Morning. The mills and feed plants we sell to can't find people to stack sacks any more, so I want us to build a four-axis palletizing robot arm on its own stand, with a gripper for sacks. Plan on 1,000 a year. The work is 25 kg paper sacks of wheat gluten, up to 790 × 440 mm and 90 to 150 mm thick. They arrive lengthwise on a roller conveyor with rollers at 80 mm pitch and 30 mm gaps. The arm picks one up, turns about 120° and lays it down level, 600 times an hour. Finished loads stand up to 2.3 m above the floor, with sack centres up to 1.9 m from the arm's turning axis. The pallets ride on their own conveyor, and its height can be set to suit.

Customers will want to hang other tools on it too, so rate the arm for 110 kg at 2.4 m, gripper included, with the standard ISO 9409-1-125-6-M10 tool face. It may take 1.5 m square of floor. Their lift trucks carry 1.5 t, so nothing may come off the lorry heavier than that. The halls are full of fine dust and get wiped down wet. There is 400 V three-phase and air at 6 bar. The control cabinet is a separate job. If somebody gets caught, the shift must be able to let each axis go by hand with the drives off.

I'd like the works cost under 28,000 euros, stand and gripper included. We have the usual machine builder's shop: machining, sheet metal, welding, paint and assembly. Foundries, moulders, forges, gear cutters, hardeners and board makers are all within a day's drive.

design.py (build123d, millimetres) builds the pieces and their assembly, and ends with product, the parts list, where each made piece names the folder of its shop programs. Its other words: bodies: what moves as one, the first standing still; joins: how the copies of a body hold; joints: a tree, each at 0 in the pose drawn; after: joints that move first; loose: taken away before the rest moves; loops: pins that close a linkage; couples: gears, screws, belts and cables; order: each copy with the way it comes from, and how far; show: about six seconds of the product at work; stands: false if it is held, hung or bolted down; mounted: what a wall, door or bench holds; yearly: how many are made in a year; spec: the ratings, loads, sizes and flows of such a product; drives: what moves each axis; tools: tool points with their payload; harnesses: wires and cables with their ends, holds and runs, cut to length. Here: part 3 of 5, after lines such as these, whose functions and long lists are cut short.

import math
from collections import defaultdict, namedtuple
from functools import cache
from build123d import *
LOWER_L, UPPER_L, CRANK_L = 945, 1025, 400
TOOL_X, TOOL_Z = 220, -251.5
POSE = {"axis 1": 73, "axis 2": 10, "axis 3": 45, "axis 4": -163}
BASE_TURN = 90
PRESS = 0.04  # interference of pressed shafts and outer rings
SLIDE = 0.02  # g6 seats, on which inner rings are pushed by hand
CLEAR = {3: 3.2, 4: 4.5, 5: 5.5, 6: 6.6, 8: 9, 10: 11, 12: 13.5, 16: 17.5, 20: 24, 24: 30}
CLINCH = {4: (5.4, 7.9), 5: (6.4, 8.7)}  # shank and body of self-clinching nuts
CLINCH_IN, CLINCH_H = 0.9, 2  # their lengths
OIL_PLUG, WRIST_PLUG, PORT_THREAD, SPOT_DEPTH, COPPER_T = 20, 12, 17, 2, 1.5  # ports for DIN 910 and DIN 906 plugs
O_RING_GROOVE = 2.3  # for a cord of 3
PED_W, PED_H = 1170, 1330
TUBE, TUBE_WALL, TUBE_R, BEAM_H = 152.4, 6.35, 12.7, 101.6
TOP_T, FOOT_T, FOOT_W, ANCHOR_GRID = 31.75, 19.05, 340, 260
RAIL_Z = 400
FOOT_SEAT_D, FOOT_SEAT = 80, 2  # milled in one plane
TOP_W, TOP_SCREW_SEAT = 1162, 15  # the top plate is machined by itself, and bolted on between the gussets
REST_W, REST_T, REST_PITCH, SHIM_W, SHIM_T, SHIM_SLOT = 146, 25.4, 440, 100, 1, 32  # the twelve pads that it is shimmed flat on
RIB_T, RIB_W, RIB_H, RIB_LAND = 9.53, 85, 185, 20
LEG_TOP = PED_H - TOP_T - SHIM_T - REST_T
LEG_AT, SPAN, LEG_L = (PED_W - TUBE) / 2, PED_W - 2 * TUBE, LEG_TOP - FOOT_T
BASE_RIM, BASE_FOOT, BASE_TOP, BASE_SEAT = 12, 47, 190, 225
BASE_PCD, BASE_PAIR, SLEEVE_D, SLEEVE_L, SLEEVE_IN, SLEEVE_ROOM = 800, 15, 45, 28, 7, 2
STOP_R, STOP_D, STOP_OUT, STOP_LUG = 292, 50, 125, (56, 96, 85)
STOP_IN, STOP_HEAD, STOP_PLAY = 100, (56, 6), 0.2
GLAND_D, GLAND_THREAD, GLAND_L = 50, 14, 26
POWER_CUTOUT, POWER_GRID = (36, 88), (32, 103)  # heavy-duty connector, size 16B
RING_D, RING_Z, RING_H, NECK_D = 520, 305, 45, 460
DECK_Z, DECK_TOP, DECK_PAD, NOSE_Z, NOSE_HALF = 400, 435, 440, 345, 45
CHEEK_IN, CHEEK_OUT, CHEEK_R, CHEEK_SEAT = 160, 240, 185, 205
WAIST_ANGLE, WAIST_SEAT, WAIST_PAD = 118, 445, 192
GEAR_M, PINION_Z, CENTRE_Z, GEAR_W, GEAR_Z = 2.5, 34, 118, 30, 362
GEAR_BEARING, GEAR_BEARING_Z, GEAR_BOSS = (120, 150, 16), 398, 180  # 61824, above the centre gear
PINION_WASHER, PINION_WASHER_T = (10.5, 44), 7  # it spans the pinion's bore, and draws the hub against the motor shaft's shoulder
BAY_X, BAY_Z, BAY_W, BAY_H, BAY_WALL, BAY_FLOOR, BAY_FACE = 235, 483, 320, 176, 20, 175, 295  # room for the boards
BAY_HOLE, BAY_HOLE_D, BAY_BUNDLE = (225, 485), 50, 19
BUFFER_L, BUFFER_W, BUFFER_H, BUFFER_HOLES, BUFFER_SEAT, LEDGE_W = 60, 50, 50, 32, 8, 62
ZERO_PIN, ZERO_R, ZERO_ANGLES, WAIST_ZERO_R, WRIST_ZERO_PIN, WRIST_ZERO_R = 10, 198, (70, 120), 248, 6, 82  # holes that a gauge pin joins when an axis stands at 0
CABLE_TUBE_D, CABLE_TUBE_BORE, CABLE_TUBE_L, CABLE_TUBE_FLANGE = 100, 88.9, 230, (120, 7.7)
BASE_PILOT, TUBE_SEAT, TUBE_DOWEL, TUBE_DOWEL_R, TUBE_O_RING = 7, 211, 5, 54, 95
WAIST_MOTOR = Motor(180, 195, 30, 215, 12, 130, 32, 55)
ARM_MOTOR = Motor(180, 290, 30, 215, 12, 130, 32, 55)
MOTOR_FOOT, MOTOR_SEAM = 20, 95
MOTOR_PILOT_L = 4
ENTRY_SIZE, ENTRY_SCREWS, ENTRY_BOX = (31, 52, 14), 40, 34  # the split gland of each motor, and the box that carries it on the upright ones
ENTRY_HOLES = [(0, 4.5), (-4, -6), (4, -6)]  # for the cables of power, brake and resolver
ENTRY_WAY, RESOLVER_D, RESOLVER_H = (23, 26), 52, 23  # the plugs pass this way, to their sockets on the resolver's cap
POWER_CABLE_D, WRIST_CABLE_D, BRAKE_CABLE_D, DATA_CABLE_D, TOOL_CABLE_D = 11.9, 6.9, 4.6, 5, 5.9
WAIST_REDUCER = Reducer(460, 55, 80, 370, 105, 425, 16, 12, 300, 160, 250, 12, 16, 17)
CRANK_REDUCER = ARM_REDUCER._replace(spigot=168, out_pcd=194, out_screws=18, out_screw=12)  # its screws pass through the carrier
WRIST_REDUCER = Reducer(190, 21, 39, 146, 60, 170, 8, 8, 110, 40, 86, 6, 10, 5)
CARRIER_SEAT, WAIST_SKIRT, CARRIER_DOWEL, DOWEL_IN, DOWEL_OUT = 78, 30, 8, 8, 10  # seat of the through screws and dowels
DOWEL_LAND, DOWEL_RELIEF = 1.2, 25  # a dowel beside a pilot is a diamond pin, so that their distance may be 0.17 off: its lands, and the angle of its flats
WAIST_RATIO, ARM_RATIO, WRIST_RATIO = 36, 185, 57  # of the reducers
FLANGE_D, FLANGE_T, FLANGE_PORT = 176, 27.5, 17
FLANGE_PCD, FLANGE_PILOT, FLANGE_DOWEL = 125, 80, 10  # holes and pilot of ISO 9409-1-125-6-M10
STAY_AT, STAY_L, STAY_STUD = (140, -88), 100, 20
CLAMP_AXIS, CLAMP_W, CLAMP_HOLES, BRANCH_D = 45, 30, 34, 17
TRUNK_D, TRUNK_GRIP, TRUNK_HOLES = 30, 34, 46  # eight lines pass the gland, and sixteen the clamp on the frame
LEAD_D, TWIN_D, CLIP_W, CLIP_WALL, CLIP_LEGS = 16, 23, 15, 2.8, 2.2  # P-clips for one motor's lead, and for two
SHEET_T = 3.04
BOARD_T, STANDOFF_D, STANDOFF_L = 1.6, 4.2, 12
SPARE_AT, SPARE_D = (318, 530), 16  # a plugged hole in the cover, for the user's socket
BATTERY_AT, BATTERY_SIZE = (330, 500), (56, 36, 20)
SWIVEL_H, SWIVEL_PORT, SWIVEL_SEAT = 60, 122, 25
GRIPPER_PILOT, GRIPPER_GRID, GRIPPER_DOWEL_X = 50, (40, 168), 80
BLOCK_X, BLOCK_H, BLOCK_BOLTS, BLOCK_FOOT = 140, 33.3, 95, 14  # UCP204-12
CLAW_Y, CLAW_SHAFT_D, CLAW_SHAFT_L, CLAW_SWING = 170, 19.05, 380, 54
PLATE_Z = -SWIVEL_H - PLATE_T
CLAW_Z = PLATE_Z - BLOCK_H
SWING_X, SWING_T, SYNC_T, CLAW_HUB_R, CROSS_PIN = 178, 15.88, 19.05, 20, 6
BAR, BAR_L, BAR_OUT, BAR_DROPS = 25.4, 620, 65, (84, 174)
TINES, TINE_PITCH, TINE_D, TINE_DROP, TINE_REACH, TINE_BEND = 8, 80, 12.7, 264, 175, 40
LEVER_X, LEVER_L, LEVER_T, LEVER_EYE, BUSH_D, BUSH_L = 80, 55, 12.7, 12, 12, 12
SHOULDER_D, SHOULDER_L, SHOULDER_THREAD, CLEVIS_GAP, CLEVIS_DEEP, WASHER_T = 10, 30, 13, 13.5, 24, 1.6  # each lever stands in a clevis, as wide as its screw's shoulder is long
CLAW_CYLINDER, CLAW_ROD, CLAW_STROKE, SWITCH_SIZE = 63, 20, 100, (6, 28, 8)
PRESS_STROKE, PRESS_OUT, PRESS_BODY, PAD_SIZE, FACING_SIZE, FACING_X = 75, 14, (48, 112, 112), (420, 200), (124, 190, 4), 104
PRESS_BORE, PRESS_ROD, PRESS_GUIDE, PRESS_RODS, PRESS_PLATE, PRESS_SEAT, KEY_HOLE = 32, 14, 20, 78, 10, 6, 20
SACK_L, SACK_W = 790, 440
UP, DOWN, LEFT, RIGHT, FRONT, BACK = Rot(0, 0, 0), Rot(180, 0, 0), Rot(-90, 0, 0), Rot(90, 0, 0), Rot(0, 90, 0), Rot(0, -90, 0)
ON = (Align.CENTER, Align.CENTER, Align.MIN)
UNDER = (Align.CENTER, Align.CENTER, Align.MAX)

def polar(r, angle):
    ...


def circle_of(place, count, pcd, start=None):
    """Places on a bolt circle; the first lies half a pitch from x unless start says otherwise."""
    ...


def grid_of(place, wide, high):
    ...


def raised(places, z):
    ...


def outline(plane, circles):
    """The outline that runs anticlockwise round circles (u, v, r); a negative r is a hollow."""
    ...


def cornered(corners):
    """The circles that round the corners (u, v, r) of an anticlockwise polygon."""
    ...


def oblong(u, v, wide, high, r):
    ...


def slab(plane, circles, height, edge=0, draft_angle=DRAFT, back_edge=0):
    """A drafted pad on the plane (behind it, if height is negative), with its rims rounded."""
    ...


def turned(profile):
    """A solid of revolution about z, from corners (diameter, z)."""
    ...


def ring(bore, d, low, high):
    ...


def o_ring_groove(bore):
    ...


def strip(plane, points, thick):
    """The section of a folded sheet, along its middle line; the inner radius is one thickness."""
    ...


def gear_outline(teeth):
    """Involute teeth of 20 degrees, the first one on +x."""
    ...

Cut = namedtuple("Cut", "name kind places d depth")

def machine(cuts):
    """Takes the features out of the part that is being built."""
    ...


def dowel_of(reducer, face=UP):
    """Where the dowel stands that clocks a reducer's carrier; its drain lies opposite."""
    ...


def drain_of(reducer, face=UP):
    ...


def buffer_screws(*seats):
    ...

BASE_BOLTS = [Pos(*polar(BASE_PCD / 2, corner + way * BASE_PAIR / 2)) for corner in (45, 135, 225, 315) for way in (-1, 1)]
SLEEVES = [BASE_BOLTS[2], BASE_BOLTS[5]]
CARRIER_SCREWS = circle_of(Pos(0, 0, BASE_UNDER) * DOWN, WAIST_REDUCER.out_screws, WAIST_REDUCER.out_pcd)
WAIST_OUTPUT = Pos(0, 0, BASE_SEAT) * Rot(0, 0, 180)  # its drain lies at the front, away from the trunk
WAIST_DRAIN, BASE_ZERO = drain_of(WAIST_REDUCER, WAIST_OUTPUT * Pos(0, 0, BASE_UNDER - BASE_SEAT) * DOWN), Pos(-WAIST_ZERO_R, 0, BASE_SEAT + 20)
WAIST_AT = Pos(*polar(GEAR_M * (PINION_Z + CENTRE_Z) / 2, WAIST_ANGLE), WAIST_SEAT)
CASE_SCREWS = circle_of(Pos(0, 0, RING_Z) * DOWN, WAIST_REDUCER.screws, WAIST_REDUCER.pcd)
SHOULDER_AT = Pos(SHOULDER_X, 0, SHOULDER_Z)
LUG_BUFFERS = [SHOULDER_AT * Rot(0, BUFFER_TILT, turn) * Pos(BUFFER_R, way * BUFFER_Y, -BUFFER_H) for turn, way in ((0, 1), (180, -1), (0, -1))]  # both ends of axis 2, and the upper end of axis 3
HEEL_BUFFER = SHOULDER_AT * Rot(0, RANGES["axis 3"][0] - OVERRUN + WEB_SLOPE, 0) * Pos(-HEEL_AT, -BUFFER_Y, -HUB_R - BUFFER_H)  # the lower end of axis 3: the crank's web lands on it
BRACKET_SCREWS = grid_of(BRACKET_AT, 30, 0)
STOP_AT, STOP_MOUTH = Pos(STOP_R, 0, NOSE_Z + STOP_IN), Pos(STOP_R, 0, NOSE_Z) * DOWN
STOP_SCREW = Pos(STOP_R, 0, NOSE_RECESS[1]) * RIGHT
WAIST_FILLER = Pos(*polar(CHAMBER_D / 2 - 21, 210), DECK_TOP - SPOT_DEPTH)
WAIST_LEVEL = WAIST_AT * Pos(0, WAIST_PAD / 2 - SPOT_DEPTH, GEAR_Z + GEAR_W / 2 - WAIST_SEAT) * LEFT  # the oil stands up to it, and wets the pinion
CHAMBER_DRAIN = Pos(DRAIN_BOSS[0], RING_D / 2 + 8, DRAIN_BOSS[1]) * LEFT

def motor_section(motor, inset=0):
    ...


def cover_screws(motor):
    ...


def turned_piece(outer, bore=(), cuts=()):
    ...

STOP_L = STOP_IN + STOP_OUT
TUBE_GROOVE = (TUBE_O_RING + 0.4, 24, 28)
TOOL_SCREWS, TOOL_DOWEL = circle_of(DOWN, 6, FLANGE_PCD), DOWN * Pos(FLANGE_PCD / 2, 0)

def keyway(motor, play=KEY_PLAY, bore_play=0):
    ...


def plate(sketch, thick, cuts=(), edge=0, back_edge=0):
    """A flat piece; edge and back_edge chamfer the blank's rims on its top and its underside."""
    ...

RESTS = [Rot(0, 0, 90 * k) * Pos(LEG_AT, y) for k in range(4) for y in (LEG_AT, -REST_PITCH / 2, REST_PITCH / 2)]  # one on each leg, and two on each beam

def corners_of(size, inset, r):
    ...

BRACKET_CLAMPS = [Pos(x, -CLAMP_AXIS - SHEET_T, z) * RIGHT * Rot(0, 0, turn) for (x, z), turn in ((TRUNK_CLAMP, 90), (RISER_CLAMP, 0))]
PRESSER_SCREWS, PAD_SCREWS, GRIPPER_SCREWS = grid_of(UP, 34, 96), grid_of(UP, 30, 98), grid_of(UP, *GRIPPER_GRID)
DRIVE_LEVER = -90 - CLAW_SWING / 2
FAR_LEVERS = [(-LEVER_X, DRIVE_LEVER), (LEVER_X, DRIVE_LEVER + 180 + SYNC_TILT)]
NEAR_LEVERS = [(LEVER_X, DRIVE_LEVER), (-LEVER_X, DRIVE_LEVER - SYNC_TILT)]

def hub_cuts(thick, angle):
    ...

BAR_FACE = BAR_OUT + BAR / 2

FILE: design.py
SWING_ARM_CUTS = [*hub_cuts(SWING_T, -40), Cut("bar screw", "drill", [Pos(BAR_FACE + 22, -drop, SWING_T / 2) * FRONT for drop in BAR_DROPS], CLEAR[8], 22)]
LEVER_CUTS = [*hub_cuts(LEVER_T, 0), Cut("bush", "ream", [Pos(LEVER_L, 0, LEVER_T)], BUSH_D - 0.03, LEVER_T)]


def swing_arm_blank():
    low = -BAR_DROPS[1] - 14
    return outline(Plane.XY, [(0, 0, CLAW_HUB_R), (BAR_FACE - 8, -68, -8), (BAR_FACE + 4, low, 4), (BAR_FACE + 16, low + 2, 6), (BAR_FACE - 8, -62, 30)])


def make_swing_arm():
    return plate(swing_arm_blank(), SWING_T, SWING_ARM_CUTS)


def claw_lever_blank():
    return outline(Plane.XY, [(0, 0, CLAW_HUB_R), (LEVER_L, 0, LEVER_EYE)])


def make_claw_lever():
    return plate(claw_lever_blank(), LEVER_T, LEVER_CUTS)


SYNC_FAR, SYNC_NEAR = (Vector(0, way * (CLAW_Y + polar(LEVER_L, levers[1][1])[0]), CLAW_Z + polar(LEVER_L, levers[1][1])[1]) for way, levers in ((1, FAR_LEVERS), (-1, NEAR_LEVERS)))
SYNC_L = (SYNC_FAR - SYNC_NEAR).length
SYNC_CUTS = [Cut("pivot", "ream", [Pos(x, SHOULDER_L / 2, SYNC_T / 2) * LEFT for x in (0, SYNC_L)], SHOULDER_D + 0.02, SHOULDER_L)]


def sync_link_blank():
    """A bar with a clevis at each end."""
    with BuildSketch() as blank:
        with Locations((SYNC_L / 2, 0)):
            RectangleRounded(SYNC_L + 2 * LEVER_EYE, SHOULDER_L, 2)
            with GridLocations(SYNC_L, 1, 2, 1):
                SlotCenterToCenter(2 * CLEVIS_DEEP, CLEVIS_GAP, mode=Mode.SUBTRACT)
    return blank.sketch


def make_sync_link():
    return plate(sync_link_blank(), SYNC_T, SYNC_CUTS)


TINE_X = [(k - (TINES - 1) / 2) * TINE_PITCH for k in range(TINES)]
TINE_TOP = BAR_DROPS[0] + BAR / 2
BAR_TAPS = Cut("arm screw", "tap through", [Pos(x, BAR / 2, 0) * LEFT for x in (-SWING_X, SWING_X)], 8, BAR)
TOP_BAR_CUTS = [BAR_TAPS, Cut("tine screw", "drill", [Pos(x, 0, BAR / 2) for x in TINE_X], CLEAR[6], BAR)]
GUIDE_BAR_CUTS = [BAR_TAPS, Cut("tine", "drill", [Pos(x, 0, BAR / 2) for x in TINE_X], TINE_D + 0.2, BAR), Cut("set screw", "tap through", [Pos(x, BAR / 2, 0) * LEFT for x in TINE_X], 6, 8)]


def tine_bar(cuts):
    with BuildPart() as bar:
        Box(BAR_L, BAR, BAR)
        machine(cuts)
    return bar.part


def make_top_bar():
    return tine_bar(TOP_BAR_CUTS)


def make_guide_bar():
    return tine_bar(GUIDE_BAR_CUTS)


TINE_THREAD = 14


def make_tine():
    with BuildPart() as tine:
        with BuildLine(Plane.YZ) as path:
            FilletPolyline((0, 0), (0, TINE_TOP - TINE_DROP), (-TINE_REACH, TINE_TOP - TINE_DROP), radius=TINE_BEND)
        with BuildSketch():
            Circle(TINE_D / 2)
        sweep(path=path.line)
        chamfer(tine.faces().filter_by(GeomType.PLANE).edges(), 1)
        machine([Cut("screw", "tap", [UP], 6, TINE_THREAD)])
    return tine.part


PAD_LINE = [(-PAD_SIZE[0] / 2, 12), (40 - PAD_SIZE[0] / 2, -SHEET_T / 2), (PAD_SIZE[0] / 2 - 40, -SHEET_T / 2), (PAD_SIZE[0] / 2, 12)]
PAD_CUTS = [Cut("screw", "drill", PAD_SCREWS, CLEAR[6], SHEET_T), Cut("way for the key", "drill", GRIPPER_SCREWS, KEY_HOLE, SHEET_T)]


def make_presser_pad():
    with BuildPart() as pad:
        extrude(strip(Plane.XZ, PAD_LINE, SHEET_T), PAD_SIZE[1] / 2, both=True)
        machine(PAD_CUTS)
    return pad.part


FACING_PLAN = corners_of(FACING_SIZE, 0, 10)


def make_presser_facing():
    return plate(outline(Plane.XY, cornered(FACING_PLAN)), FACING_SIZE[2])


# ---------------------------------------------------------------- bought parts

def hexagon(flats, low, high):
    with BuildPart() as part:
        with BuildSketch(Plane.XY.offset(low)):
            RegularPolygon(flats / 2, 6, major_radius=False)
        extrude(amount=high - low)
    return part.part


def make_screw(standard, d, length):
    """Head diameter or flats, head height and key size by the standard."""
    head, high, key = {"ISO4762": {3: (5.5, 3, 2.5), 4: (7, 4, 3), 5: (8.5, 5, 4), 6: (10, 6, 5), 8: (13, 8, 6), 10: (16, 10, 8), 12: (18, 12, 10), 16: (24, 16, 14)},
                       "ISO7380": {4: (7.6, 2.2, 2.5), 5: (9.5, 2.75, 3), 6: (10.5, 3.3, 4)}, "ISO4017": {10: (16, 6.4, 0), 24: (36, 15, 0)}, "ISO4026": {6: (0, 0, 3), 10: (0, 0, 5)}}[standard][d]
    with BuildPart() as screw:
        add(turned([(0, -length), (d - 1.2, -length), (d, 0.6 - length), (d, 0), (0, 0)]))
        if standard == "ISO4017":
            add(hexagon(head, 0, high))
        elif standard == "ISO4762":
            add(turned([(0, 0), (head, 0), (head, 0.9 * high), (head - 0.2 * high, high), (0, high)]))
        elif standard == "ISO7380":
            add(turned([(0, 0), (head, 0), (head, 0.2 * high), (0.8 * head, 0.7 * high), (0.5 * head, high), (0, high)]))
        if key:
            add(hexagon(key, high - 0.6 * key, high), mode=Mode.SUBTRACT)
    return screw.part


def make_shoulder_screw():
    with BuildPart() as screw:
        add(turned([(0, -SHOULDER_THREAD), (8, -SHOULDER_THREAD), (8, 0), (SHOULDER_D - 0.02, 0), (SHOULDER_D - 0.02, SHOULDER_L), (16, SHOULDER_L), (16, SHOULDER_L + 7), (0, SHOULDER_L + 7)]))
        add(hexagon(5, SHOULDER_L + 3, SHOULDER_L + 7), mode=Mode.SUBTRACT)
    return screw.part


def make_pivot_nut():
    with BuildPart() as nut:
        add(hexagon(13, 0, 6.8))
        add(turned_piece([(12.2, 6.8), (10.4, 9.2)]))
        Hole(4)
    return nut.part


def make_cup(b):
    race = lambda z: 2 * (z - b.apex) * math.tan(math.radians(b.angle)) + 0.08
    return turned([(race(0), 0), (b.od - 2, 0), (b.od, 1), (b.od, b.cup), (race(b.cup), b.cup)])


def make_cone(b):
    """The inner ring, with its rollers as the cone that they sweep"""
    outer, inner = (lambda z, a=angle: 2 * (z - b.apex) * math.tan(math.radians(a)) for angle in (b.angle, 2 * b.lean - b.angle))
    front, low, high = b.width - b.cone, b.width - 0.87 * b.cone, b.cup - 0.5
    return turned([(b.bore, front), (inner(low) + 2, front), (inner(low) + 2, low), (outer(low), low), (outer(high), high), (inner(high) + 4, high + 1), (inner(high) + 4, b.width), (b.bore + 2, b.width), (b.bore, b.width - 1)])

def make_ball_bearing(bore, od, wide):
    with BuildPart() as bearing:
        wall = (od - bore) / 3
        add(ring(bore, bore + wall, 0, wide))
        add(ring(od - wall, od, 0, wide))
        with Locations((0, 0, wide / 2)):
            Torus((bore + od) / 4, 0.38 * wall)
    return bearing.part


def make_bearing_ring(bore, od, wide, outer):
    """One ring of a thin ball bearing; the inner one carries the balls, as the torus that they sweep"""
    middle, section = (bore + od) / 2, (od - bore) / 2
    with BuildPart() as part:
        add(ring(middle + 0.4 * section, od, 0, wide) if outer else ring(bore, middle - 0.4 * section, 0, wide))
        with Locations((0, 0, wide / 2)):
            Torus(middle / 2, 0.3 * section + 0.05 * outer, mode=Mode.SUBTRACT if outer else Mode.ADD)
    return part.part


def make_lip_seal(d, od, wide):
    room = od - d
    return turned([(d + 0.25 * room, 0), (od - 1, 0), (od, 0.7), (od, wide), (od - 0.25 * room, wide), (od - 0.25 * room, 0.3 * wide), (d + 0.4 * room, 0.3 * wide), (d + 0.35 * room, 0.95 * wide), (d + 0.2 * room, 0.95 * wide), (d - 0.6, 0.7 * wide)])


def make_locknut(d, od, wide):
    with BuildPart() as nut:
        add(turned([(d, 0), (od - 8, 0), (od, 2), (od, wide), (d, wide)]))
        with PolarLocations(od / 2, 4):
            Box(5, 6, 3 * wide, mode=Mode.SUBTRACT)
    return nut.part


def make_end_cap(d, wide):
    return turned([(0, -1), (0, -2), (d - 4, -2), (d - 4, -wide), (d - 1, -wide), (d + 0.9, 1 - wide), (d + 0.9, -1), (d - 2, 0), (6, 0)])


def make_o_ring(bore):
    with BuildPart() as o_ring:
        Torus(bore / 2 + 1.5, 1.5)
    return o_ring.part


def make_buffer(high):
    with BuildPart() as buffer:
        add(slab(Plane.XY, oblong(0, 0, BUFFER_L, BUFFER_W, 4), high, 3, 0))
        machine([Cut("screw head", "pocket", buffer_screws(Pos(0, 0, high)), 14, high - BUFFER_SEAT), Cut("screw", "drill", buffer_screws(Pos(0, 0, BUFFER_SEAT)), CLEAR[8], BUFFER_SEAT)])
    return buffer.part


def make_plate_shim():
    with BuildPart() as shim:
        with BuildSketch():
            RectangleRounded(SHIM_W, SHIM_W, 6)
            with Locations((-SHIM_W / 2, 0)):
                SlotCenterToCenter(SHIM_W, SHIM_SLOT, mode=Mode.SUBTRACT)
        extrude(amount=SHIM_T)
    return shim.part


def make_oil_plug():
    with BuildPart() as plug:
        add(turned([(0, -14), (OIL_PLUG, -14), (OIL_PLUG, 0), (OIL_PLUG + 5, 0), (OIL_PLUG + 5, 4), (0, 4)]))
        add(hexagon(19, 4, 12))
    return plug.part


def make_wrist_oil_plug():
    with BuildPart() as plug:
        Cylinder(WRIST_PLUG / 2, 10, align=UNDER)  # its thread tapers 1 in 16
        add(hexagon(6, -5, 0), mode=Mode.SUBTRACT)
    return plug.part


def make_copper_ring():
    return ring(OIL_PLUG + 0.2, OIL_PLUG + 4, 0, COPPER_T)


def make_clinch_nut(d):
    shank, body = CLINCH[d]
    return turned([(d, -CLINCH_IN), (shank, -CLINCH_IN), (shank, 0), (body, 0), (body, CLINCH_H), (d, CLINCH_H)])


def make_standoff():
    return turned([(0, 0), (STANDOFF_D, 0), (STANDOFF_D, STANDOFF_L), (3, STANDOFF_L), (3, STANDOFF_L - 5), (0, STANDOFF_L - 5)])  # without the head that sinks into the sheet


def motor_stack(motor):
    """Where the front shield, the stator's room, the rear shield and the brake end."""
    k = motor.side / 180
    return round(24 * k), motor.length - round(80 * k), motor.length - round(64 * k), motor.length - RESOLVER_H - 3


def motor_bearing(motor):
    return {32: (40, 68, 15), 19: (25, 42, 9)}[motor.shaft]


def motor_seal(motor):
    """The lip seal in the front shield, which keeps the gear oil from winding and brake"""
    return {32: (40, 55, 7), 19: (25, 35, 7)}[motor.shaft]


def motor_entry(motor):
    """The face that the gland lies on: radial on the shoulder motors, toward the flange on the upright ones."""
    return Pos(motor.side / 2 + 6, 0, motor.length - 17) * FRONT if motor is ARM_MOTOR else Pos(motor.side / 2 + 20, 0, motor.length - ENTRY_BOX) * DOWN


def motor_sockets(motor):
    """The mouths of the sockets for power (Powerpole 2 x 2), brake (Micro-Fit 2) and resolver (Micro-Fit 2 x 4)."""
    return [Pos(-12, y, motor.length + 8) * FRONT for y in (14, -2, -14)]


def make_motor_housing(motor):
    shield, room, rear, _ = motor_stack(motor)
    (bore, od, wide), seam = motor_bearing(motor), round(MOTOR_SEAM * motor.side / ARM_MOTOR.side)
    _, seal_d, seal_w = motor_seal(motor)
    with BuildPart() as housing:
        extrude(outline(Plane.XY, oblong(0, 0, motor.side, motor.side, 14)), 0.36 * motor.side)
        with Locations(*circle_of(Pos(0, 0, MOTOR_FOOT), 4, motor.pcd + 22)):
            Cylinder(motor.side / 6, motor.length, align=ON, mode=Mode.SUBTRACT)
        extrude(outline(Plane.XY, motor_section(motor)), motor.length)
        add(ring(0, motor.pilot - 0.04, -MOTOR_PILOT_L, 0))
        with Locations(motor_entry(motor)):
            long, deep = (34, 10) if motor is ARM_MOTOR else (44, ENTRY_BOX)
            add(slab(Plane.XY, oblong(0, 0, long, 0.4 * motor.side, 8), -deep, 0, 0))
            add(slab(Plane.XY, oblong(0, 0, *ENTRY_WAY, 4), 5 - ENTRY_BOX, 0, 0), mode=Mode.SUBTRACT)
        extrude(outline(Plane.YZ, oblong(0, motor.length - 17, *ENTRY_WAY[::-1], 4)), motor.side / 2 + 20, mode=Mode.SUBTRACT)
        add(turned([(0, 0), (bore + 1, 0), (bore + 1, shield - wide), (od, shield - wide), (od, shield), (0.86 * motor.side, shield), (0.86 * motor.side, room), (od, room), (od, room + wide), (bore + 8, room + wide),
                    (bore + 8, rear), (0.8 * motor.side, rear), (0.8 * motor.side, motor.length), (0, motor.length)]), mode=Mode.SUBTRACT)
        add(ring(0, seal_d, -MOTOR_PILOT_L, seal_w - MOTOR_PILOT_L), mode=Mode.SUBTRACT)
        add(o_ring_groove(motor.pilot + 5), mode=Mode.SUBTRACT)
        with BuildSketch(Plane.XY.offset(seam)):  # the seam between front shield and stator
            add(outline(Plane.XY, motor_section(motor, -1)))
            add(outline(Plane.XY, motor_section(motor, 1)), mode=Mode.SUBTRACT)
        extrude(amount=1.5, mode=Mode.SUBTRACT)
        with Locations(*circle_of(Pos(0, 0, seam), 4, 1.09 * motor.side)):  # a flute along each corner
            Cylinder(motor.side / 30, motor.length - seam - 18, align=ON, mode=Mode.SUBTRACT)
        with Locations(*circle_of(Pos(0, 0, seam), 4, 1.01 * motor.side)):  # the heads of the tie screws, in their notches
            Cylinder(motor.side / 24, 14, align=UNDER, mode=Mode.SUBTRACT)
            add(ring(motor.side / 45, motor.side / 20, -14, -8))
        machine([Cut("foot screw", "drill", circle_of(Pos(0, 0, MOTOR_FOOT), 4, motor.pcd), CLEAR[motor.screw], MOTOR_FOOT), motor_taps(motor), entry_taps(motor)])
    return housing.part


def entry_taps(motor):
    return Cut("gland screw", "tap through", grid_of(motor_entry(motor), 0, ENTRY_SCREWS), 5, 14)


def motor_taps(motor):
    return Cut("cover screw", "tap through", raised(cover_screws(motor), motor.length + 7 - motor.cover), 5, 15)


def make_motor_stator(motor):
    shield, room, _, _ = motor_stack(motor)
    d, bore = 0.86 * motor.side, motor.side / 2 + 1.5
    return turned([(bore + 8, shield + 3), (d - 14, shield + 3), (d - 14, shield + 15), (d, shield + 15), (d, room - 15), (d - 14, room - 15), (d - 14, room - 3), (bore + 8, room - 3), (bore + 8, room - 15), (bore, room - 15), (bore, shield + 15), (bore + 8, shield + 15)])


def shaft_tap(motor):
    return Cut("end screw", "tap through", [Pos(0, 0, -motor.reach) * DOWN], 10 if motor.shaft > 20 else 6, 26)


def make_motor_rotor(motor):
    shield, room, rear, _ = motor_stack(motor)
    journal = motor_bearing(motor)[0] - 0.06
    with BuildPart() as rotor:
        add(turned([(0, -10), (journal, -10), (journal, shield + 15), (motor.side / 2, shield + 15), (motor.side / 2, room - 15), (journal, room - 15), (journal, rear), (20, rear), (20, motor.length - 4), (0, motor.length - 4)]))
        extrude(Pos(0, 0, -motor.reach) * keyway(motor, 0), motor.reach - 10)
        machine([shaft_tap(motor)])
    return rotor.part


def make_motor_brake(motor):
    _, _, rear, end = motor_stack(motor)
    d = 0.72 * motor.side
    return turned([(20.4, rear), (d, rear), (d, end - 13), (d - 16, end - 13), (d - 16, end - 6), (d, end - 6), (d, end), (20.4, end)])


def make_motor_resolver(motor):
    low, high = motor_stack(motor)[3], motor.length - 3
    with BuildPart() as resolver:
        add(turned([(20.6, low), (RESOLVER_D, low), (RESOLVER_D, high + 2), (0, high + 2), (0, high), (20.6, high)]))
        for mouth, wide in zip(motor_sockets(motor), (19, 10, 10)):
            with Locations(mouth):
                Box(19, wide, 12, align=UNDER)  # a socket
    return resolver.part


def make_motor_gland(power):
    """Its frame and the split rubber insert, which grips and seals each of three cables by itself, are drawn as one"""
    high = ENTRY_SIZE[2]
    with BuildPart() as gland:
        add(slab(Plane.XY, oblong(0, 0, *ENTRY_SIZE[:2], 8), high, 2, 0))
        machine([Cut("screw", "drill", grid_of(DOWN, 0, ENTRY_SCREWS), CLEAR[5], high),
                 *[Cut("cable", "drill", [Pos(*at) * DOWN], d, high) for at, d in zip(ENTRY_HOLES, (power, BRAKE_CABLE_D, DATA_CABLE_D))]])
    return gland.part


def main_bearing(reducer):
    """Bore, outside diameter and width of the angular-contact pair, and where each begins."""
    wide = round(reducer.length / 5)
    return (reducer.carrier + 0.1, reducer.carrier + 2 * wide, wide), (18, reducer.length - wide - 2)


def make_reducer_case(reducer):
    (_, od, wide), (first, second) = main_bearing(reducer)
    body, start = reducer.body - 0.06, 4
    with BuildPart() as case:
        add(turned([(od, start), (body - 2, start), (body, start + 1), (body, reducer.low), (reducer.flange, reducer.low), (reducer.flange, reducer.high), (body + 8, reducer.high), (body + 8, reducer.high - O_RING_GROOVE),
                    (body, reducer.high - O_RING_GROOVE), (body, reducer.length - 1), (body - 2, reducer.length), (od, reducer.length), (od, second), (od - 14, second), (od - 14, first + wide), (od, first + wide)]))
        if reducer is WAIST_REDUCER:  # its screw heads stand in the scallops of a skirt
            add(ring(body - 2, reducer.flange - 18, reducer.low - WAIST_SKIRT, reducer.low))
            machine([Cut("scallop", "pocket", circle_of(Pos(0, 0, reducer.low - WAIST_SKIRT) * DOWN, reducer.screws, reducer.pcd + 10), 36, WAIST_SKIRT)])
        if reducer is WRIST_REDUCER:
            machine([Cut("zero way", "drill", [Pos(WRIST_ZERO_R, 0, reducer.high)], CLEAR[WRIST_ZERO_PIN], reducer.high - reducer.low)])
        machine([Cut("case screw", "drill", circle_of(Pos(0, 0, reducer.high), reducer.screws, reducer.pcd), CLEAR[reducer.screw], reducer.high - reducer.low)])
    return case.part


def make_diamond_pin(d):
    """A round shank that is pressed in, and a head that bears on two lands. It locates along y, and gives way along x, where the pilot lies."""
    waist = DOWEL_LAND / 2 + d / 2 * math.tan(math.radians(DOWEL_RELIEF))
    half = [(DOWEL_LAND / 2, -d / 2), (waist, 0), (DOWEL_LAND / 2, d / 2)]
    with BuildPart() as pin:
        Cylinder(d / 2, DOWEL_IN, align=ON)
        with BuildSketch(Plane.XY.offset(DOWEL_IN)):
            Polygon(*half, *[(-x, -y) for x, y in half], align=None)
            Circle((d - SLIDE) / 2, mode=Mode.INTERSECT)
        extrude(amount=DOWEL_OUT)
    return pin.part


def carrier_taps(reducer):
    return Cut("output screw", "tap through", circle_of(DOWN, reducer.out_screws, reducer.out_pcd), reducer.out_screw, reducer.out_screw + 13)


def carrier_cuts(reducer):
    top, drain = Pos(0, 0, reducer.length), drain_of(reducer)
    cuts = [Cut("dowel", "ream", [dowel_of(reducer, DOWN)], CARRIER_DOWEL + 0.03, DOWEL_OUT + 1)]
    if reducer.drain:  # right through, with a cross hole just above the seal
        cuts += [Cut("drain", "drill", [top * drain], reducer.drain, reducer.length), Cut("cross hole", "drill", [Pos(-reducer.carrier / 2, 0, 18) * BACK], 4, (reducer.carrier - reducer.out_pcd) / 2)]
    if reducer is CRANK_REDUCER:
        holes = circle_of(top, reducer.out_screws, reducer.out_pcd)
        return [*cuts, Cut("screw head", "pocket", holes, 20, reducer.length - CARRIER_SEAT), Cut("output screw", "drill", holes, CLEAR[reducer.out_screw], reducer.length)]
    return [*cuts, carrier_taps(reducer)]


def input_gear_contour(motor):
    """In the motor's frame: the stem, without its teeth, then the hub on the shaft"""
    return [(motor.shaft - 2, -motor.reach - 40), (motor.shaft - 2, -motor.reach - 5), (1.5 * motor.shaft, -motor.reach - 5), (1.5 * motor.shaft, -10)]


def make_reducer_carrier(reducer, motor=None, seat=0):
    """The output carrier, with its cranks and cycloid discs as one block"""
    (_, od, wide), (first, second) = main_bearing(reducer)
    spigot = reducer.spigot - 0.05
    if motor:
        stem = [(d + 2, z + seat - 1) for d, z in input_gear_contour(motor)[:3]]
        bore = [(0, -6), (0, stem[0][1]), *stem, (stem[2][0], reducer.length)]
    else:
        bore = [(CABLE_TUBE_D + 0.2, -6), (CABLE_TUBE_D + 0.2, 30), (140, 30), (140, 46), (130, 46), (130, reducer.length)]
    outer = [(spigot, -6), (spigot, 0), (reducer.carrier, 0), (reducer.carrier, first + wide + 1), (od - 16, first + wide + 1), (od - 16, second - 1), (reducer.carrier, second - 1), (reducer.carrier, reducer.length)]
    with BuildPart() as carrier:
        add(turned_piece(outer, bore, carrier_cuts(reducer)))
        if reducer.drain:
            with Locations(drain_of(reducer)):
                add(o_ring_groove(reducer.drain + 5), mode=Mode.SUBTRACT)
    return carrier.part


def input_gear_seat(motor):
    """Where the head of the screw bears that draws the gear onto its keyed shaft."""
    return Pos(0, 0, input_gear_contour(motor)[0][1] + shaft_tap(motor).d + 1) * DOWN


def make_input_gear(motor):
    d, seat = shaft_tap(motor).d, input_gear_seat(motor)
    with BuildPart() as gear:
        add(turned_piece(input_gear_contour(motor), cuts=[Cut("screw head", "pocket", raised([seat], d + 1), 1.5 * d + 2, d + 1), Cut("end screw", "drill", [seat], CLEAR[d], 40)]))
        extrude(Pos(0, 0, -motor.reach - 1) * keyway(motor), motor.reach, mode=Mode.SUBTRACT)
    return gear.part


def make_centre_gear():
    low, shoulder, (journal, _, wide) = GEAR_Z - BASE_SEAT, GEAR_BEARING_Z - BASE_SEAT, GEAR_BEARING
    with BuildPart() as gear:
        extrude(Pos(0, 0, low) * gear_outline(CENTRE_Z), GEAR_W, dir=(0, 0, 1))
        add(ring(0, 129.9, 30.1, low))
        add(ring(0, 139.9, 30.1, 45.9))  # its lower bearing
        add(turned_piece([(journal + 8, low), (journal + 8, shoulder), (journal + PRESS / 2, shoulder), (journal + PRESS / 2, shoulder + wide - 1), (journal - 1, shoulder + wide)]))
        add(ring(0, CABLE_TUBE_D + 8, 0, shoulder + wide), mode=Mode.SUBTRACT)
        add(ring(150, 260, low + 12, low + GEAR_W), mode=Mode.SUBTRACT)
    return gear.part


def clamp_taps(holes):
    return Cut("screw", "tap through", grid_of(UP, holes, 0), 6, 16)


def make_cable_clamp(bore, holes):
    """Its foot lies on z = 0 and it hangs below; the bundle runs along y. Both halves are drawn as one"""
    with BuildPart() as clamp:
        Box(holes + 12, CLAMP_W, CLAMP_AXIS + bore / 2 + 5, align=UNDER)
        fillet(clamp.edges().filter_by(Axis.Y).group_by(Axis.Z)[0], 10)
        with Locations(Pos(0, 0, -CLAMP_AXIS) * LEFT):
            add(turned([(0, -CLAMP_W / 2), (bore + 4, -CLAMP_W / 2), (bore, 5 - CLAMP_W / 2), (bore, CLAMP_W / 2 - 5), (bore + 4, CLAMP_W / 2), (0, CLAMP_W / 2)]), mode=Mode.SUBTRACT)
        machine([clamp_taps(holes)])
    return clamp.part


def clip_loop(bore):
    """The middle of a P-clip's loop, from its screw; z runs along the lead."""
    return Pos(-bore / 2 - 8.5, 0, bore / 2 + CLIP_WALL) * LEFT


def make_clip(bore):
    """Band and rubber liner are drawn as one"""
    with BuildPart() as clip:
        with Locations((clip_loop(bore).position.X, 0)):
            Box(bore / 2 + 16, CLIP_W, CLIP_LEGS, align=(Align.MIN, Align.CENTER, Align.MIN))
        fillet(clip.edges().filter_by(Axis.Z).group_by(Axis.X)[-1], 6)
        with Locations(clip_loop(bore)):
            add(ring(bore, bore + 2 * CLIP_WALL, -CLIP_W / 2, CLIP_W / 2))
        machine([Cut("screw", "drill", [DOWN], CLEAR[6], CLIP_LEGS)])
    return clip.part


def make_gland():
    """Body, cap nut and split insert are drawn as one"""
    with BuildPart() as gland:
        add(turned([(0, -GLAND_THREAD), (GLAND_D, -GLAND_THREAD), (GLAND_D, 0), (GLAND_D + 4, 0), (GLAND_D + 4, GLAND_L - 4), (GLAND_D - 4, GLAND_L), (0, GLAND_L)]))
        add(hexagon(GLAND_D + 8, 0, 8))
        add(turned([(0, -GLAND_THREAD), (GLAND_D - 6, -GLAND_THREAD), (TRUNK_D, 0), (TRUNK_D, GLAND_L - 5), (TRUNK_D + 4, GLAND_L), (0, GLAND_L)]), mode=Mode.SUBTRACT)
    return gland.part


def make_gland_nut():
    return hexagon(GLAND_D + 8, 0, 6) - ring(0, GLAND_D, 0, 6)


def make_grommet():
    wall = BAY_FLOOR - CHEEK_IN
    return turned([(BAY_BUNDLE + 6, 3), (BAY_BUNDLE, 0), (BAY_BUNDLE, -wall), (BAY_HOLE_D, -wall), (BAY_HOLE_D, 0), (BAY_HOLE_D + 8, 0), (BAY_HOLE_D + 8, 3)])


def make_cover_plug():
    return turned_piece([(SPARE_D - 1, -SHEET_T - 3), (SPARE_D + 2, -SHEET_T), (SPARE_D + 0.3, -SHEET_T), (SPARE_D + 0.3, 0), (SPARE_D + 8, 0), (SPARE_D + 6, 3)])


def make_tube_grommet():
    d = CABLE_TUBE_BORE
    return turned([(d - 4, -20), (d - 1, -20), (d + 0.6, -18), (d + 0.6, 0), (CABLE_TUBE_D, 0), (CABLE_TUBE_D, 2), (d + 3, 2), (d - 2, 0), (d - 4, -5)])


POWER_GLAND, SIGNAL_GLAND = Pos(0, -40, 40) * RIGHT, Pos(0, 0, 34) * FRONT


def make_power_socket():
    with BuildPart() as socket:
        Box(POWER_GRID[0] + 11, POWER_GRID[1] + 11, 4, align=ON)
        Box(POWER_CUTOUT[0] + 6, POWER_CUTOUT[1] + 4, 26, align=ON)
        Box(POWER_CUTOUT[0] - 2, POWER_CUTOUT[1] - 2, 14, align=UNDER)
        with Locations((0, 0, 26)):
            Box(POWER_CUTOUT[0] - 2, POWER_CUTOUT[1] - 6, 14, align=UNDER, mode=Mode.SUBTRACT)
        machine([Cut("screw", "drill", grid_of(Pos(0, 0, 4), *POWER_GRID), CLEAR[4], 4)])
    return socket.part


def locking_lever():
    half = POWER_CUTOUT[0] / 2 + 4
    with BuildPart() as lever:
        extrude(outline(Plane.YZ, [(28, 12, 7), (26, -9, 6), (POWER_CUTOUT[1] / 2 + 7, 2, 5)]), half + 2, both=True)
        Box(2 * half, POWER_CUTOUT[1] + 8, 60, mode=Mode.SUBTRACT)
        with Locations(Pos(0, 28, 12) * FRONT):
            Cylinder(5, 2 * half + 12)
    return lever.part


def make_power_plug():
    with BuildPart() as plug:
        add(slab(Plane.XY, oblong(0, 0, POWER_CUTOUT[0] + 7, POWER_CUTOUT[1] + 5, 6), 66, 5))
        Box(POWER_CUTOUT[0] - 2 + PRESS, POWER_CUTOUT[1] - 6 + PRESS, 13, align=UNDER)  # its contacts grip
        with Locations(POWER_GLAND):
            add(hexagon(32, 0, 18))
            add(ring(0, 28, 0, 30))
        with PolarLocations(0, 2):  # two locking levers on their pivots
            add(locking_lever())
    return plug.part


def make_round_socket(mouth):
    with BuildPart() as socket:
        add(turned([(0, -18), (20, -18), (20, 0), (mouth + 6, 0), (mouth + 6, 18), (mouth, 18), (mouth, 6), (0, 6)]))
        add(hexagon(27, 0, 5))
    return socket.part


def make_socket_nut():
    return hexagon(24, 0, 3) - ring(0, 20, 0, 3)


def make_signal_plug():
    with BuildPart() as plug:
        add(turned([(0, -11), (18, -11), (18, 0), (28, 0), (28, 16), (24, 18), (24, 46), (20, 48), (0, 48)]))
        with Locations(SIGNAL_GLAND):
            add(turned([(0, 0), (20, 0), (20, 30), (14, 40), (0, 40)]))
    return plug.part


def make_battery():
    with BuildPart() as battery:
        add(slab(Plane.XY, oblong(0, 0, *BATTERY_SIZE[:2], 4), BATTERY_SIZE[2], 3, 0))
        Box(BATTERY_SIZE[0] + 22, 12, 3, align=ON)
        machine([Cut("screw", "drill", grid_of(Pos(0, 0, 3), BATTERY_SIZE[0] + 12, 0), CLEAR[3], 3)])
    return battery.part


STAY_FROM_TOOL = (STAY_AT[0] - TOOL_X, STAY_AT[1])
SWIVEL_TAPS = Cut("gripper screw", "tap through", [p * DOWN for p in raised(GRIPPER_SCREWS, -SWIVEL_H)], 10, 20)


def make_swivel_rotor():
    under, pilot = Pos(0, 0, -SWIVEL_H) * DOWN, GRIPPER_PILOT - 0.03
    return turned_piece([(pilot - 2, -SWIVEL_H - 5), (pilot, -SWIVEL_H - 4), (pilot, -SWIVEL_H), (196, -SWIVEL_H), (196, -35), (160, -35), (160, -6.6), (FLANGE_D, -6.6), (FLANGE_D, 0), (FLANGE_PILOT - 0.05, 0), (FLANGE_PILOT - 0.05, 5)],
                        cuts=[Cut("tool screw", "drill", raised(TOOL_SCREWS, SWIVEL_H), CLEAR[10], SWIVEL_H), Cut("screw head", "pocket", raised(TOOL_SCREWS, SWIVEL_H), 18, SWIVEL_H - SWIVEL_SEAT),
                              Cut("dowel", "ream", [TOOL_DOWEL * DOWN, under * Pos(GRIPPER_DOWEL_X, 0)], FLANGE_DOWEL + 0.05, DOWEL_OUT + 1), SWIVEL_TAPS])


def make_swivel_stator():
    with BuildPart() as stator:
        extrude(outline(Plane.XY.offset(-34.8), [(0, 0, 100), (-SWIVEL_PORT, 16, 14), (-SWIVEL_PORT, -16, 14), (*STAY_FROM_TOOL, 17)]), 28)
        machine([Cut("rotor", "pocket", [UP], 160.2, SWIVEL_H), Cut("stay", "pocket", [Pos(*STAY_FROM_TOOL)], 19.9, SWIVEL_H)])
    return stator.part


def make_swivel_stay():
    return hexagon(17, 0, STAY_L) + ring(0, 10, -STAY_STUD, 0)


def make_pillow_block():
    with BuildPart() as block:
        add(slab(Plane.XY, oblong(0, 0, 38, 127, 11), BLOCK_FOOT, 2, 0))
        extrude(outline(Plane.YZ, [(-32, 6, 3), (32, 6, 3), (0, BLOCK_H, 31.7)]), 13, both=True)
        machine([Cut("bolt", "drill", grid_of(Pos(0, 0, BLOCK_FOOT), 0, BLOCK_BOLTS), 12, BLOCK_FOOT), Cut("insert", "pocket", [Pos(20, 0, BLOCK_H) * FRONT], 28.3, 40),
                 Cut("seal", "pocket", [Pos(13, 0, BLOCK_H) * FRONT, Pos(-13, 0, BLOCK_H) * BACK], 44, 5)])
    return block.part


INSERT_SCREW = Cut("set screw", "tap through", [Pos(14.1, 0, 17) * FRONT], 6, 6)


def make_pillow_block_inner_ring():
    return turned_piece([(28.2, -12.7), (28.2, 21.5)], [(CLAW_SHAFT_D, -12.7), (CLAW_SHAFT_D, 21.5)], [INSERT_SCREW])


CLAW_EYES = 2 * (CLAW_Y + polar(LEVER_L, DRIVE_LEVER)[0])
CLAW_BOTTOM, CLAW_PISTON = 64, 24  # where the bore begins, and the piston's length
CLAW_TOP = CLAW_BOTTOM + CLAW_PISTON + CLAW_STROKE
CLAW_PORTS = [Pos(-CLAW_CYLINDER / 2, 0, z) * BACK for z in (CLAW_BOTTOM - 8, CLAW_TOP + 12)]
CLAW_SWITCHES = [Pos(0, CLAW_CYLINDER / 2 + 4, z) * LEFT for z in (CLAW_BOTTOM + CLAW_PISTON / 2, CLAW_TOP - CLAW_PISTON / 2)]


def make_cylinder_switch():
    with BuildPart() as switch:
        Box(*SWITCH_SIZE, align=ON)
    return switch.part


def cylinder_clevis():
    with BuildPart() as clevis:
        extrude(outline(Plane.YZ, [(0, 0, LEVER_EYE), *[(way * (LEVER_EYE - 2), CLEVIS_DEEP + 10, 2) for way in (1, -1)]]), SHOULDER_L / 2, both=True)
        Box(CLEVIS_GAP, 2 * LEVER_EYE, 2 * CLEVIS_DEEP, mode=Mode.SUBTRACT)
        machine([Cut("pivot", "ream", [Pos(SHOULDER_L / 2, 0, 0) * FRONT], SHOULDER_D + 0.02, SHOULDER_L)])
    return clevis.part


def make_claw_cylinder():
    cap = CLAW_CYLINDER + 6
    with BuildPart() as barrel:
        add(cylinder_clevis())
        add(turned([(0, 30), (22, 30), (22, CLAW_BOTTOM - 16), (cap, CLAW_BOTTOM - 16), (cap, CLAW_BOTTOM), (cap - 2, CLAW_BOTTOM), (cap - 2, CLAW_TOP), (cap, CLAW_TOP), (cap, CLAW_TOP + 24), (45, CLAW_TOP + 24),
                    (45, CLAW_TOP + 42), (CLAW_ROD + 0.1, CLAW_TOP + 42), (CLAW_ROD + 0.1, CLAW_TOP), (CLAW_CYLINDER, CLAW_TOP), (CLAW_CYLINDER, CLAW_BOTTOM), (0, CLAW_BOTTOM)]))
        with Locations(*CLAW_PORTS):
            add(hexagon(13, 0, 16))
        with Locations(Pos(0, CLAW_CYLINDER / 2 + 4, (CLAW_BOTTOM + CLAW_TOP) / 2) * LEFT):  # the slotted rail that the switches are clamped in
            Box(SWITCH_SIZE[0] + 5, CLAW_TOP - CLAW_BOTTOM + 12, 6)
            Box(SWITCH_SIZE[0], CLAW_TOP - CLAW_BOTTOM + 12, 3, align=ON, mode=Mode.SUBTRACT)
    return barrel.part


def make_claw_piston():
    with BuildPart() as piston:
        add(ring(0, CLAW_CYLINDER - 0.1, CLAW_BOTTOM, CLAW_BOTTOM + CLAW_PISTON))
        add(ring(0, CLAW_ROD, CLAW_BOTTOM, CLAW_EYES - 40))
        add(ring(0, 14, CLAW_BOTTOM, CLAW_EYES - 30))
        with Locations(Pos(0, 0, CLAW_EYES) * DOWN):
            add(cylinder_clevis())
    return piston.part


PRESSER_TAPS, SLIDE_TAPS = Cut("screw", "tap through", PRESSER_SCREWS, 6, 12), Cut("screw", "tap through", PAD_SCREWS, 6, PRESS_PLATE)
PRESSER_PORTS = [Pos(-PRESS_BODY[0] / 2, y, -20) * BACK for y in (-14, 14)]
PRESS_TOP = PRESS_PLATE + 5  # the piston's depth in the body, and the tool plate's face below it, when drawn in
PRESSER_SWITCHES = [Pos(3 - PRESS_BODY[0] / 2, y, -PRESS_TOP - 5 - out) * BACK * Rot(0, 0, 90) for y, out in ((-34, 0), (34, PRESS_STROKE))]  # one at each end of the stroke


def make_presser_cylinder():
    end = -PRESS_TOP - 10 - PRESS_STROKE
    with BuildPart() as body:
        Box(*PRESS_BODY, align=UNDER)
        chamfer(body.edges().filter_by(Axis.Z), 1)
        with Locations(*PRESSER_PORTS):
            add(hexagon(10, 0, 14))
        with Locations(*PRESSER_SWITCHES):
            Box(SWITCH_SIZE[0], 2 * PRESS_BODY[2], 3, align=ON, mode=Mode.SUBTRACT)
        add(turned([(0, -PRESS_TOP), (0, -PRESS_BODY[2]), (PRESS_ROD + 0.1, -PRESS_BODY[2]), (PRESS_ROD + 0.1, end), (PRESS_BORE, end), (PRESS_BORE, -PRESS_TOP)]), mode=Mode.SUBTRACT)
        machine([PRESSER_TAPS, Cut("guide", "pocket", grid_of(Pos(0, 0, -PRESS_BODY[2]) * DOWN, 0, PRESS_RODS), PRESS_GUIDE + 0.1, PRESS_BODY[2] - PRESS_TOP + 2)])
    return body.part


def make_presser_slide():
    """The tool plate's face lies on z = 0."""
    with BuildPart() as slide:
        Box(PRESS_BODY[0] - 4, PRESS_BODY[1] - 2, PRESS_PLATE, align=UNDER)
        with GridLocations(1, PRESS_RODS, 1, 2):
            Cylinder(PRESS_GUIDE / 2, PRESS_BODY[2], align=UNDER)
        Cylinder(PRESS_ROD / 2, PRESS_BODY[2], align=UNDER)
        add(ring(0, PRESS_BORE - 0.1, -PRESS_BODY[2], 10 - PRESS_BODY[2]))
        machine([SLIDE_TAPS])
    return slide.part


VALVE_PORTS = [Pos(-26, y, 22) * BACK for y in (-39, -13, 13, 39)]
VALVE_INPUTS = [Pos(-26, y, 44) * BACK for y in (-20, 6, 26, -40)]  # for the four cylinder switches
VALVE_INLETS = [Pos(0, -51, 26) * RIGHT, Pos(0, 51, 26) * LEFT]
REGULATOR_PORTS = [Pos(18, 0, 26) * FRONT, Pos(-18, 0, 26) * BACK]


def make_valve_block():
    with BuildPart() as block:
        Box(52, 136, 8, align=ON)
        with Locations((0, -26), (0, 26)):
            add(slab(Plane.XY, oblong(0, 0, 52, 50, 3), 54, 2, 0))
        with Locations(*VALVE_PORTS, *VALVE_INLETS, *VALVE_INPUTS):
            add(hexagon(13, 0, 5))
        machine([Cut("screw", "drill", grid_of(Pos(0, 0, 8), 0, 124), CLEAR[5], 8)])
    return block.part


def make_regulator():
    with BuildPart() as regulator:
        Box(68, 30, 8, align=ON)
        add(slab(Plane.XY, oblong(0, 0, 36, 36, 4), 62, 3, 0))
        with Locations(*REGULATOR_PORTS):
            add(hexagon(13, 0, 5))
        with Locations(Pos(0, -18, 46) * RIGHT):
            add(turned([(0, 0), (14, 0), (14, 6), (63, 6), (63, 30), (57, 30), (57, 28), (0, 28)]))
        machine([Cut("screw", "drill", grid_of(Pos(0, 0, 8), 56, 0), CLEAR[5], 8)])
    return regulator.part


PAD_Z = PLATE_Z - PRESS_BODY[2] - PRESS_TOP - PRESS_OUT
SACK_Z = CLAW_Z - TINE_DROP + TINE_D / 2
SACK_H = PAD_Z - SHEET_T - FACING_SIZE[2] - SACK_Z


def make_sack():
    half, high = SACK_L / 2, SACK_H
    with BuildPart() as sack:
        extrude(outline(Plane.XZ, cornered([(110 - half, 0, 120), (half - 110, 0, 120), (half, high / 2, 8), (half - 110, high, 120), (110 - half, high, 120), (-half, high / 2, 8)])), SACK_W, both=True)
        extrude(outline(Plane.YZ, oblong(0, high / 2, SACK_W, high, high / 2 - 4)), half, both=True, mode=Mode.INTERSECT)
    return sack.part


# ---------------------------------------------------------------- where each copy goes, in the order of assembly

def pitched(place, angle):
    return place * Rot(0, angle, 0)


BASE = Pos(0, 0, PED_H - FOOT_SEAT) * Rot(0, 0, BASE_TURN)
FRAME = BASE * Rot(0, 0, POSE["axis 1"])
SHOULDER = FRAME * SHOULDER_AT
LOWER, CRANK = pitched(SHOULDER, POSE["axis 2"] - 90), pitched(SHOULDER, POSE["axis 3"])
LINK = pitched(LOWER * Pos(LOWER_L, 0, 0), 90 - POSE["axis 2"])
UPPER = pitched(LINK, POSE["axis 3"])
WRIST = pitched(UPPER * Pos(UPPER_L, 0, 0), -POSE["axis 3"])
TOOL = WRIST * Pos(TOOL_X, 0, TOOL_Z) * Rot(0, 0, POSE["axis 4"])
CRANK_PIN, TAIL_PIN = pitched(CRANK * Pos(-CRANK_L, 0, 0), -POSE["axis 3"]), UPPER * Pos(-CRANK_L, 0, 0)
CLAWS = {"far claw": TOOL * Pos(0, CLAW_Y, CLAW_Z), "near claw": TOOL * Rot(0, 0, 180) * Pos(0, CLAW_Y, CLAW_Z)}

places, bodies, joins, couples, screw_sizes, motors = defaultdict(list), defaultdict(list), [], [], {}, []


def put(piece, body, *where, join=None, to=None):
    """Places copies of a piece on a body, and gives their names."""
    names = [f"{piece}-{len(places[piece]) + k + 1}" for k in range(len(where))]
    places[piece] += where
    bodies[body] += names
    joins.extend([name, to, join] for name in names if join)
    return names


def point(place, x=0, y=0, z=0):
    return [round(v, 3) for v in (place * Pos(x, y, z)).position]


def way(place, x=0, y=0, z=1):
    return [round(v, 6) for v in (place * Pos(x, y, z)).position - place.position]


def step(names, place=UP, travel=60):
    return {"put": names, "from": way(place), "travel": travel}


def by_path(straight, *moves):
    """The same step by several moves, from its place outward."""
    return {"put": straight["put"], "path": list(moves)}


def fit(piece, body, *where, travel=60, **join):
    """Places copies that go in against their own z, and gives that step."""
    return step(put(piece, body, *where, **join), where[0], travel)


def group(name, steps, place=UP, travel=100):
    return [{"group": name, "steps": steps}, step(["@" + name], place, travel)]


def screws(d, length, body, place, holes, standard="ISO4762"):
    piece = {"ISO4762": "Cap screw", "ISO7380": "Button screw", "ISO4017": "Bolt", "ISO4026": "Set screw"}[standard] + f" M{d}x{length}"
    screw_sizes[piece] = (standard, d, length)
    return fit(piece, body, *[place * hole for hole in holes], travel=length + 2)


def oil_plugs(body, place, *seats):
    return [fit("Copper ring", body, *[place * p for p in seats], travel=20), fit("Oil plug", body, *[place * p for p in raised(seats, COPPER_T)], travel=20)]


def buffers(body, place, *seats, piece="Buffer"):
    return [fit(piece, body, *[place * p for p in seats]), screws(8, 20, body, place, raised(buffer_screws(*seats), BUFFER_SEAT))]


def carrier_dowel(reducer, body, face, copy):
    return fit("Carrier dowel", body, dowel_of(reducer, face) * Pos(0, 0, -DOWEL_IN), travel=20, join="press", to=copy)


def drain_seal(reducer, body, carrier):
    return put(f"O-ring {reducer.drain + 5}x3", body, drain_of(reducer, carrier) * Pos(0, 0, O_RING_GROOVE / 2))


def taper_bearing(name, place, housing, shaft, travel=60):
    """The cup is pressed into housing, a (body, copy); the cone slides on the body shaft."""
    return step(put(f"{name} cup", housing[0], place, join="press", to=housing[1]) + put(f"{name} cone", shaft, place), place, travel)


def taper_pair(name, spacer_name, place, cups, housing, shaft):
    return [taper_bearing(name, place * Pos(0, 0, cups[0]) * DOWN, housing, shaft), fit(spacer_name, shaft, place * Pos(0, 0, cups[0]), travel=90), taper_bearing(name, place * Pos(0, 0, cups[1]), housing, shaft)]


def clamp_on(piece, body, pad, wall, length, path=None, holes=CLAMP_HOLES):
    """A cable clamp behind a wall, screwed from the pad on its outside."""
    names = put(piece, body, pad * Pos(0, 0, -wall))
    return [{"put": names, "path": path} if path else step(names, pad * DOWN, 30), screws(6, length, body, pad, clamp_taps(holes).places)]


def pedestal_steps():
    """The rest pads are screwed to a jig plate while they are welded, so that their threads match the top plate."""
    sides, corners = [Rot(0, 0, 90 * k) for k in range(4)], [Rot(0, 0, 90 * k) * Pos(LEG_AT, LEG_AT) for k in range(4)]
    steps = [fit("Foot plate", "base", *corners), fit("Leg", "base", *raised(corners, FOOT_T + LEG_L / 2))]
    ribs = [c * Rot(0, 0, turn) * Pos(TUBE / 2, RIB_T / 2, FOOT_T) * RIGHT for c in corners for turn in (0, 90)]
    steps.append(step(put("Foot rib", "base", *ribs)))
    for piece, z in (("Low rail", RAIL_Z), ("Top beam", LEG_TOP - BEAM_H / 2)):
        steps += [step(put(piece, "base", s * Pos(LEG_AT, 0, z) * RIGHT), s * FRONT, 200) for s in sides]
    steps.append(fit("Rest pad", "base", *raised(RESTS, LEG_TOP)))
    steps += [fit("Gusset plate", "base", s * Plane.YZ.offset(PED_W / 2).location * Pos(0, PED_H)) for s in sides]
    for k in range(1, 5):
        joins.extend([f"Leg-{k}", other, "weld"] for other in (f"Foot plate-{k}", f"Rest pad-{3 * k - 2}", f"Foot rib-{2 * k - 1}", f"Foot rib-{2 * k}"))
        joins.extend([f"{piece}-{k}", f"Leg-{leg}", "weld"] for piece in ("Low rail", "Top beam", "Gusset plate") for leg in (k, (k - 2) % 4 + 1))
        joins.extend([f"Top beam-{k}", other, "weld"] for other in (f"Rest pad-{3 * k - 1}", f"Rest pad-{3 * k}", f"Gusset plate-{k}"))
        joins.extend([f"Foot rib-{rib}", f"Foot plate-{k}", "weld"] for rib in (2 * k - 1, 2 * k))
    return [*steps, fit("Plate shim", "base", *raised(RESTS, LEG_TOP + REST_T)), fit("Top plate", "base", BASE * Pos(0, 0, FOOT_SEAT - TOP_T)),
            screws(16, 40, "base", UP, raised(RESTS, PED_H - TOP_T + TOP_SCREW_SEAT))]

def reducer_parts(name, reducer, case, carrier):
    """case and carrier: (body, place)."""
    names = put(f"{name} case", *case) + put(f"{name} carrier", *carrier) + put(f"{name} seal", case[0], case[1] * Pos(0, 0, 6))
    return names + put(f"{name} bearing", case[0], *[case[1] * Pos(0, 0, z) for z in main_bearing(reducer)[1]])


def motor_steps(name, motor, axis, body, place, gear):
    """The motor is dressed on the bench, then bolted on. gear gives the steps that put its pinion on the rotor."""
    rotor = f"rotor {axis}"
    shield, room, _, _ = motor_stack(motor)
    names = [copy for part in ("housing", "stator", "brake", "resolver") for copy in put(f"{name} {part}", body, place)]
    names += put(f"{name} bearing", body, place * Pos(0, 0, shield - motor_bearing(motor)[2]), place * Pos(0, 0, room)) + put(f"{name} rotor", rotor, place)
    names += put(f"{name} seal", body, place * Pos(0, 0, motor_seal(motor)[2] - MOTOR_PILOT_L) * DOWN)
    motors.append((motor, body, place))
    bench = [{"put": names}, *gear(rotor), fit(f"O-ring {motor.pilot + 5}x3", body, place * Pos(0, 0, O_RING_GROOVE / 2) * DOWN, travel=120)]
    return [*group(f"motor {axis}", bench, place, 130), screws(motor.screw, 35, body, place, circle_of(Pos(0, 0, MOTOR_FOOT), 4, motor.pcd))]


def input_gear(reducer, motor, place, axis, ratio, screw_length):
    def steps(rotor):
        names = put(f"{reducer} input gear", rotor, place)
        couples.append({"follows": rotor, "drive": f"axis {axis}", "ratio": ratio, "between": [names[0], names[0].replace("input gear", "carrier")], "unit": True})
        return [step(names, place * DOWN), screws(shaft_tap(motor).d, screw_length, rotor, place, [input_gear_seat(motor)])]
    return steps


def waist_steps():
    seat, motor, bearing = Pos(0, 0, BASE_SEAT), FRAME * WAIST_AT, FRAME * Pos(0, 0, GEAR_BEARING_Z)
    mesh = WAIST_ANGLE + (180 + (WAIST_ANGLE + 180) * PINION_Z) / CENTRE_Z  # a gap of the centre gear faces a tooth of the pinion
    reducer = reducer_parts("Waist reducer", WAIST_REDUCER, ("frame", FRAME * seat), ("base", BASE * WAIST_OUTPUT)) + put("Waist reducer centre gear", "centre gear", FRAME * seat * Rot(0, 0, mesh))
    rings = put("Gear bearing inner ring", "centre gear", bearing, join="press", to="Waist reducer centre gear-1") + put("Gear bearing outer ring", "frame", bearing)
    turret = [{"put": put("Frame", "frame", FRAME)}, fit(f"O-ring {WAIST_REDUCER.body + 1}x3", "frame", FRAME * Pos(0, 0, RING_Z - O_RING_GROOVE / 2) * DOWN),
              *group("waist reducer", [{"put": reducer}, step(rings)], DOWN, 130),
              screws(12, 45, "frame", FRAME, raised(CASE_SCREWS, WAIST_REDUCER.high - WAIST_REDUCER.low)),
              fit("Stop pin", "frame", FRAME * STOP_AT, travel=STOP_L + 5), screws(10, 12, "frame", FRAME, raised([STOP_SCREW], (STOP_D - STOP_PLAY) / 2 + 12), "ISO4026")]
    tube = BASE * Pos(0, 0, TUBE_SEAT)
    waist = [{"put": put("Base", "base", BASE)}, fit("Tube dowel", "base", tube * Pos(TUBE_DOWEL_R, 0, -10), join="press", to="Base-1"), fit("Cable tube", "base", tube),
             fit(f"O-ring {TUBE_O_RING}x3", "base", tube * Pos(0, 0, sum(TUBE_GROOVE[1:]) / 2), travel=CABLE_TUBE_L), carrier_dowel(WAIST_REDUCER, "base", BASE * WAIST_OUTPUT, "Base-1"),
             step(drain_seal(WAIST_REDUCER, "base", BASE * WAIST_OUTPUT)), *group("turret", turret, travel=260), screws(16, 70, "base", BASE, CARRIER_SCREWS), *oil_plugs("base", BASE, WAIST_DRAIN),
             step(put("Tube seal", "frame", FRAME * Pos(0, 0, DECK_PAD - 1) * DOWN, join="press", to="Frame-1")),
             fit("Tube grommet", "base", tube * Pos(0, 0, CABLE_TUBE_L), join="press", to="Cable tube-1")]

    def pinion(rotor):
        low = motor * Pos(0, 0, GEAR_Z - WAIST_SEAT)
        return [step(put("Waist pinion", rotor, low), DOWN), fit("Pinion washer", rotor, low * DOWN), screws(10, 55, rotor, low * DOWN, [Pos(0, 0, PINION_WASHER_T)], "ISO4017")]

    couples.extend([{"follows": "centre gear", "drive": "axis 1", "ratio": -WAIST_RATIO, "between": ["Waist reducer centre gear-1", "Waist reducer carrier-1"], "unit": True},
                    {"follows": "rotor 1", "drive": "centre gear", "ratio": -CENTRE_Z / PINION_Z, "between": ["Waist pinion-1", "Waist reducer centre gear-1"]}])
    bracket = [{"put": put("Cable bracket", "frame", FRAME)}, *clamp_on("Trunk clamp", "frame", FRAME * BRACKET_CLAMPS[0], SHEET_T, 16, holes=TRUNK_HOLES),
               *clamp_on("Branch clamp", "frame", FRAME * BRACKET_CLAMPS[1], SHEET_T, 16)]
    dressed, goes_in, bolted = motor_steps("Waist motor", WAIST_MOTOR, 1, "frame", motor, pinion)
    bolts = []
    for k in range(4):
        pair, out = BASE_BOLTS[2 * k:2 * k + 2], way(BASE, *polar(300, 45 + 90 * k), 0)
        bolts += [by_path(s, [0, 0, 90], out) for s in (fit("Base washer", "base", *[BASE * p for p in raised(pair, BASE_FOOT - 2)]), screws(24, 80, "base", BASE, raised(pair, BASE_FOOT + 2), "ISO4017"))]
    return [fit("Guide sleeve", "base", *[BASE * p for p in raised(SLEEVES, -SLEEVE_IN)]), *group("waist", waist), *bolts,
            dressed, by_path(goes_in, [0, 0, 105], way(FRAME, -250, 0, 0)), bolted, *[s for port in (CHAMBER_DRAIN, WAIST_LEVEL, WAIST_FILLER) for s in oil_plugs("frame", FRAME, port)],
            *buffers("frame", FRAME, *LUG_BUFFERS), *buffers("frame", FRAME, HEEL_BUFFER), fit("Grommet", "frame", FRAME * Pos(BAY_HOLE[0], BAY_FLOOR, BAY_HOLE[1]) * LEFT, travel=150, join="press", to="Frame-1"),
            *group("cable bracket", bracket), screws(8, 16, "frame", FRAME, raised(BRACKET_SCREWS, SHEET_T))]
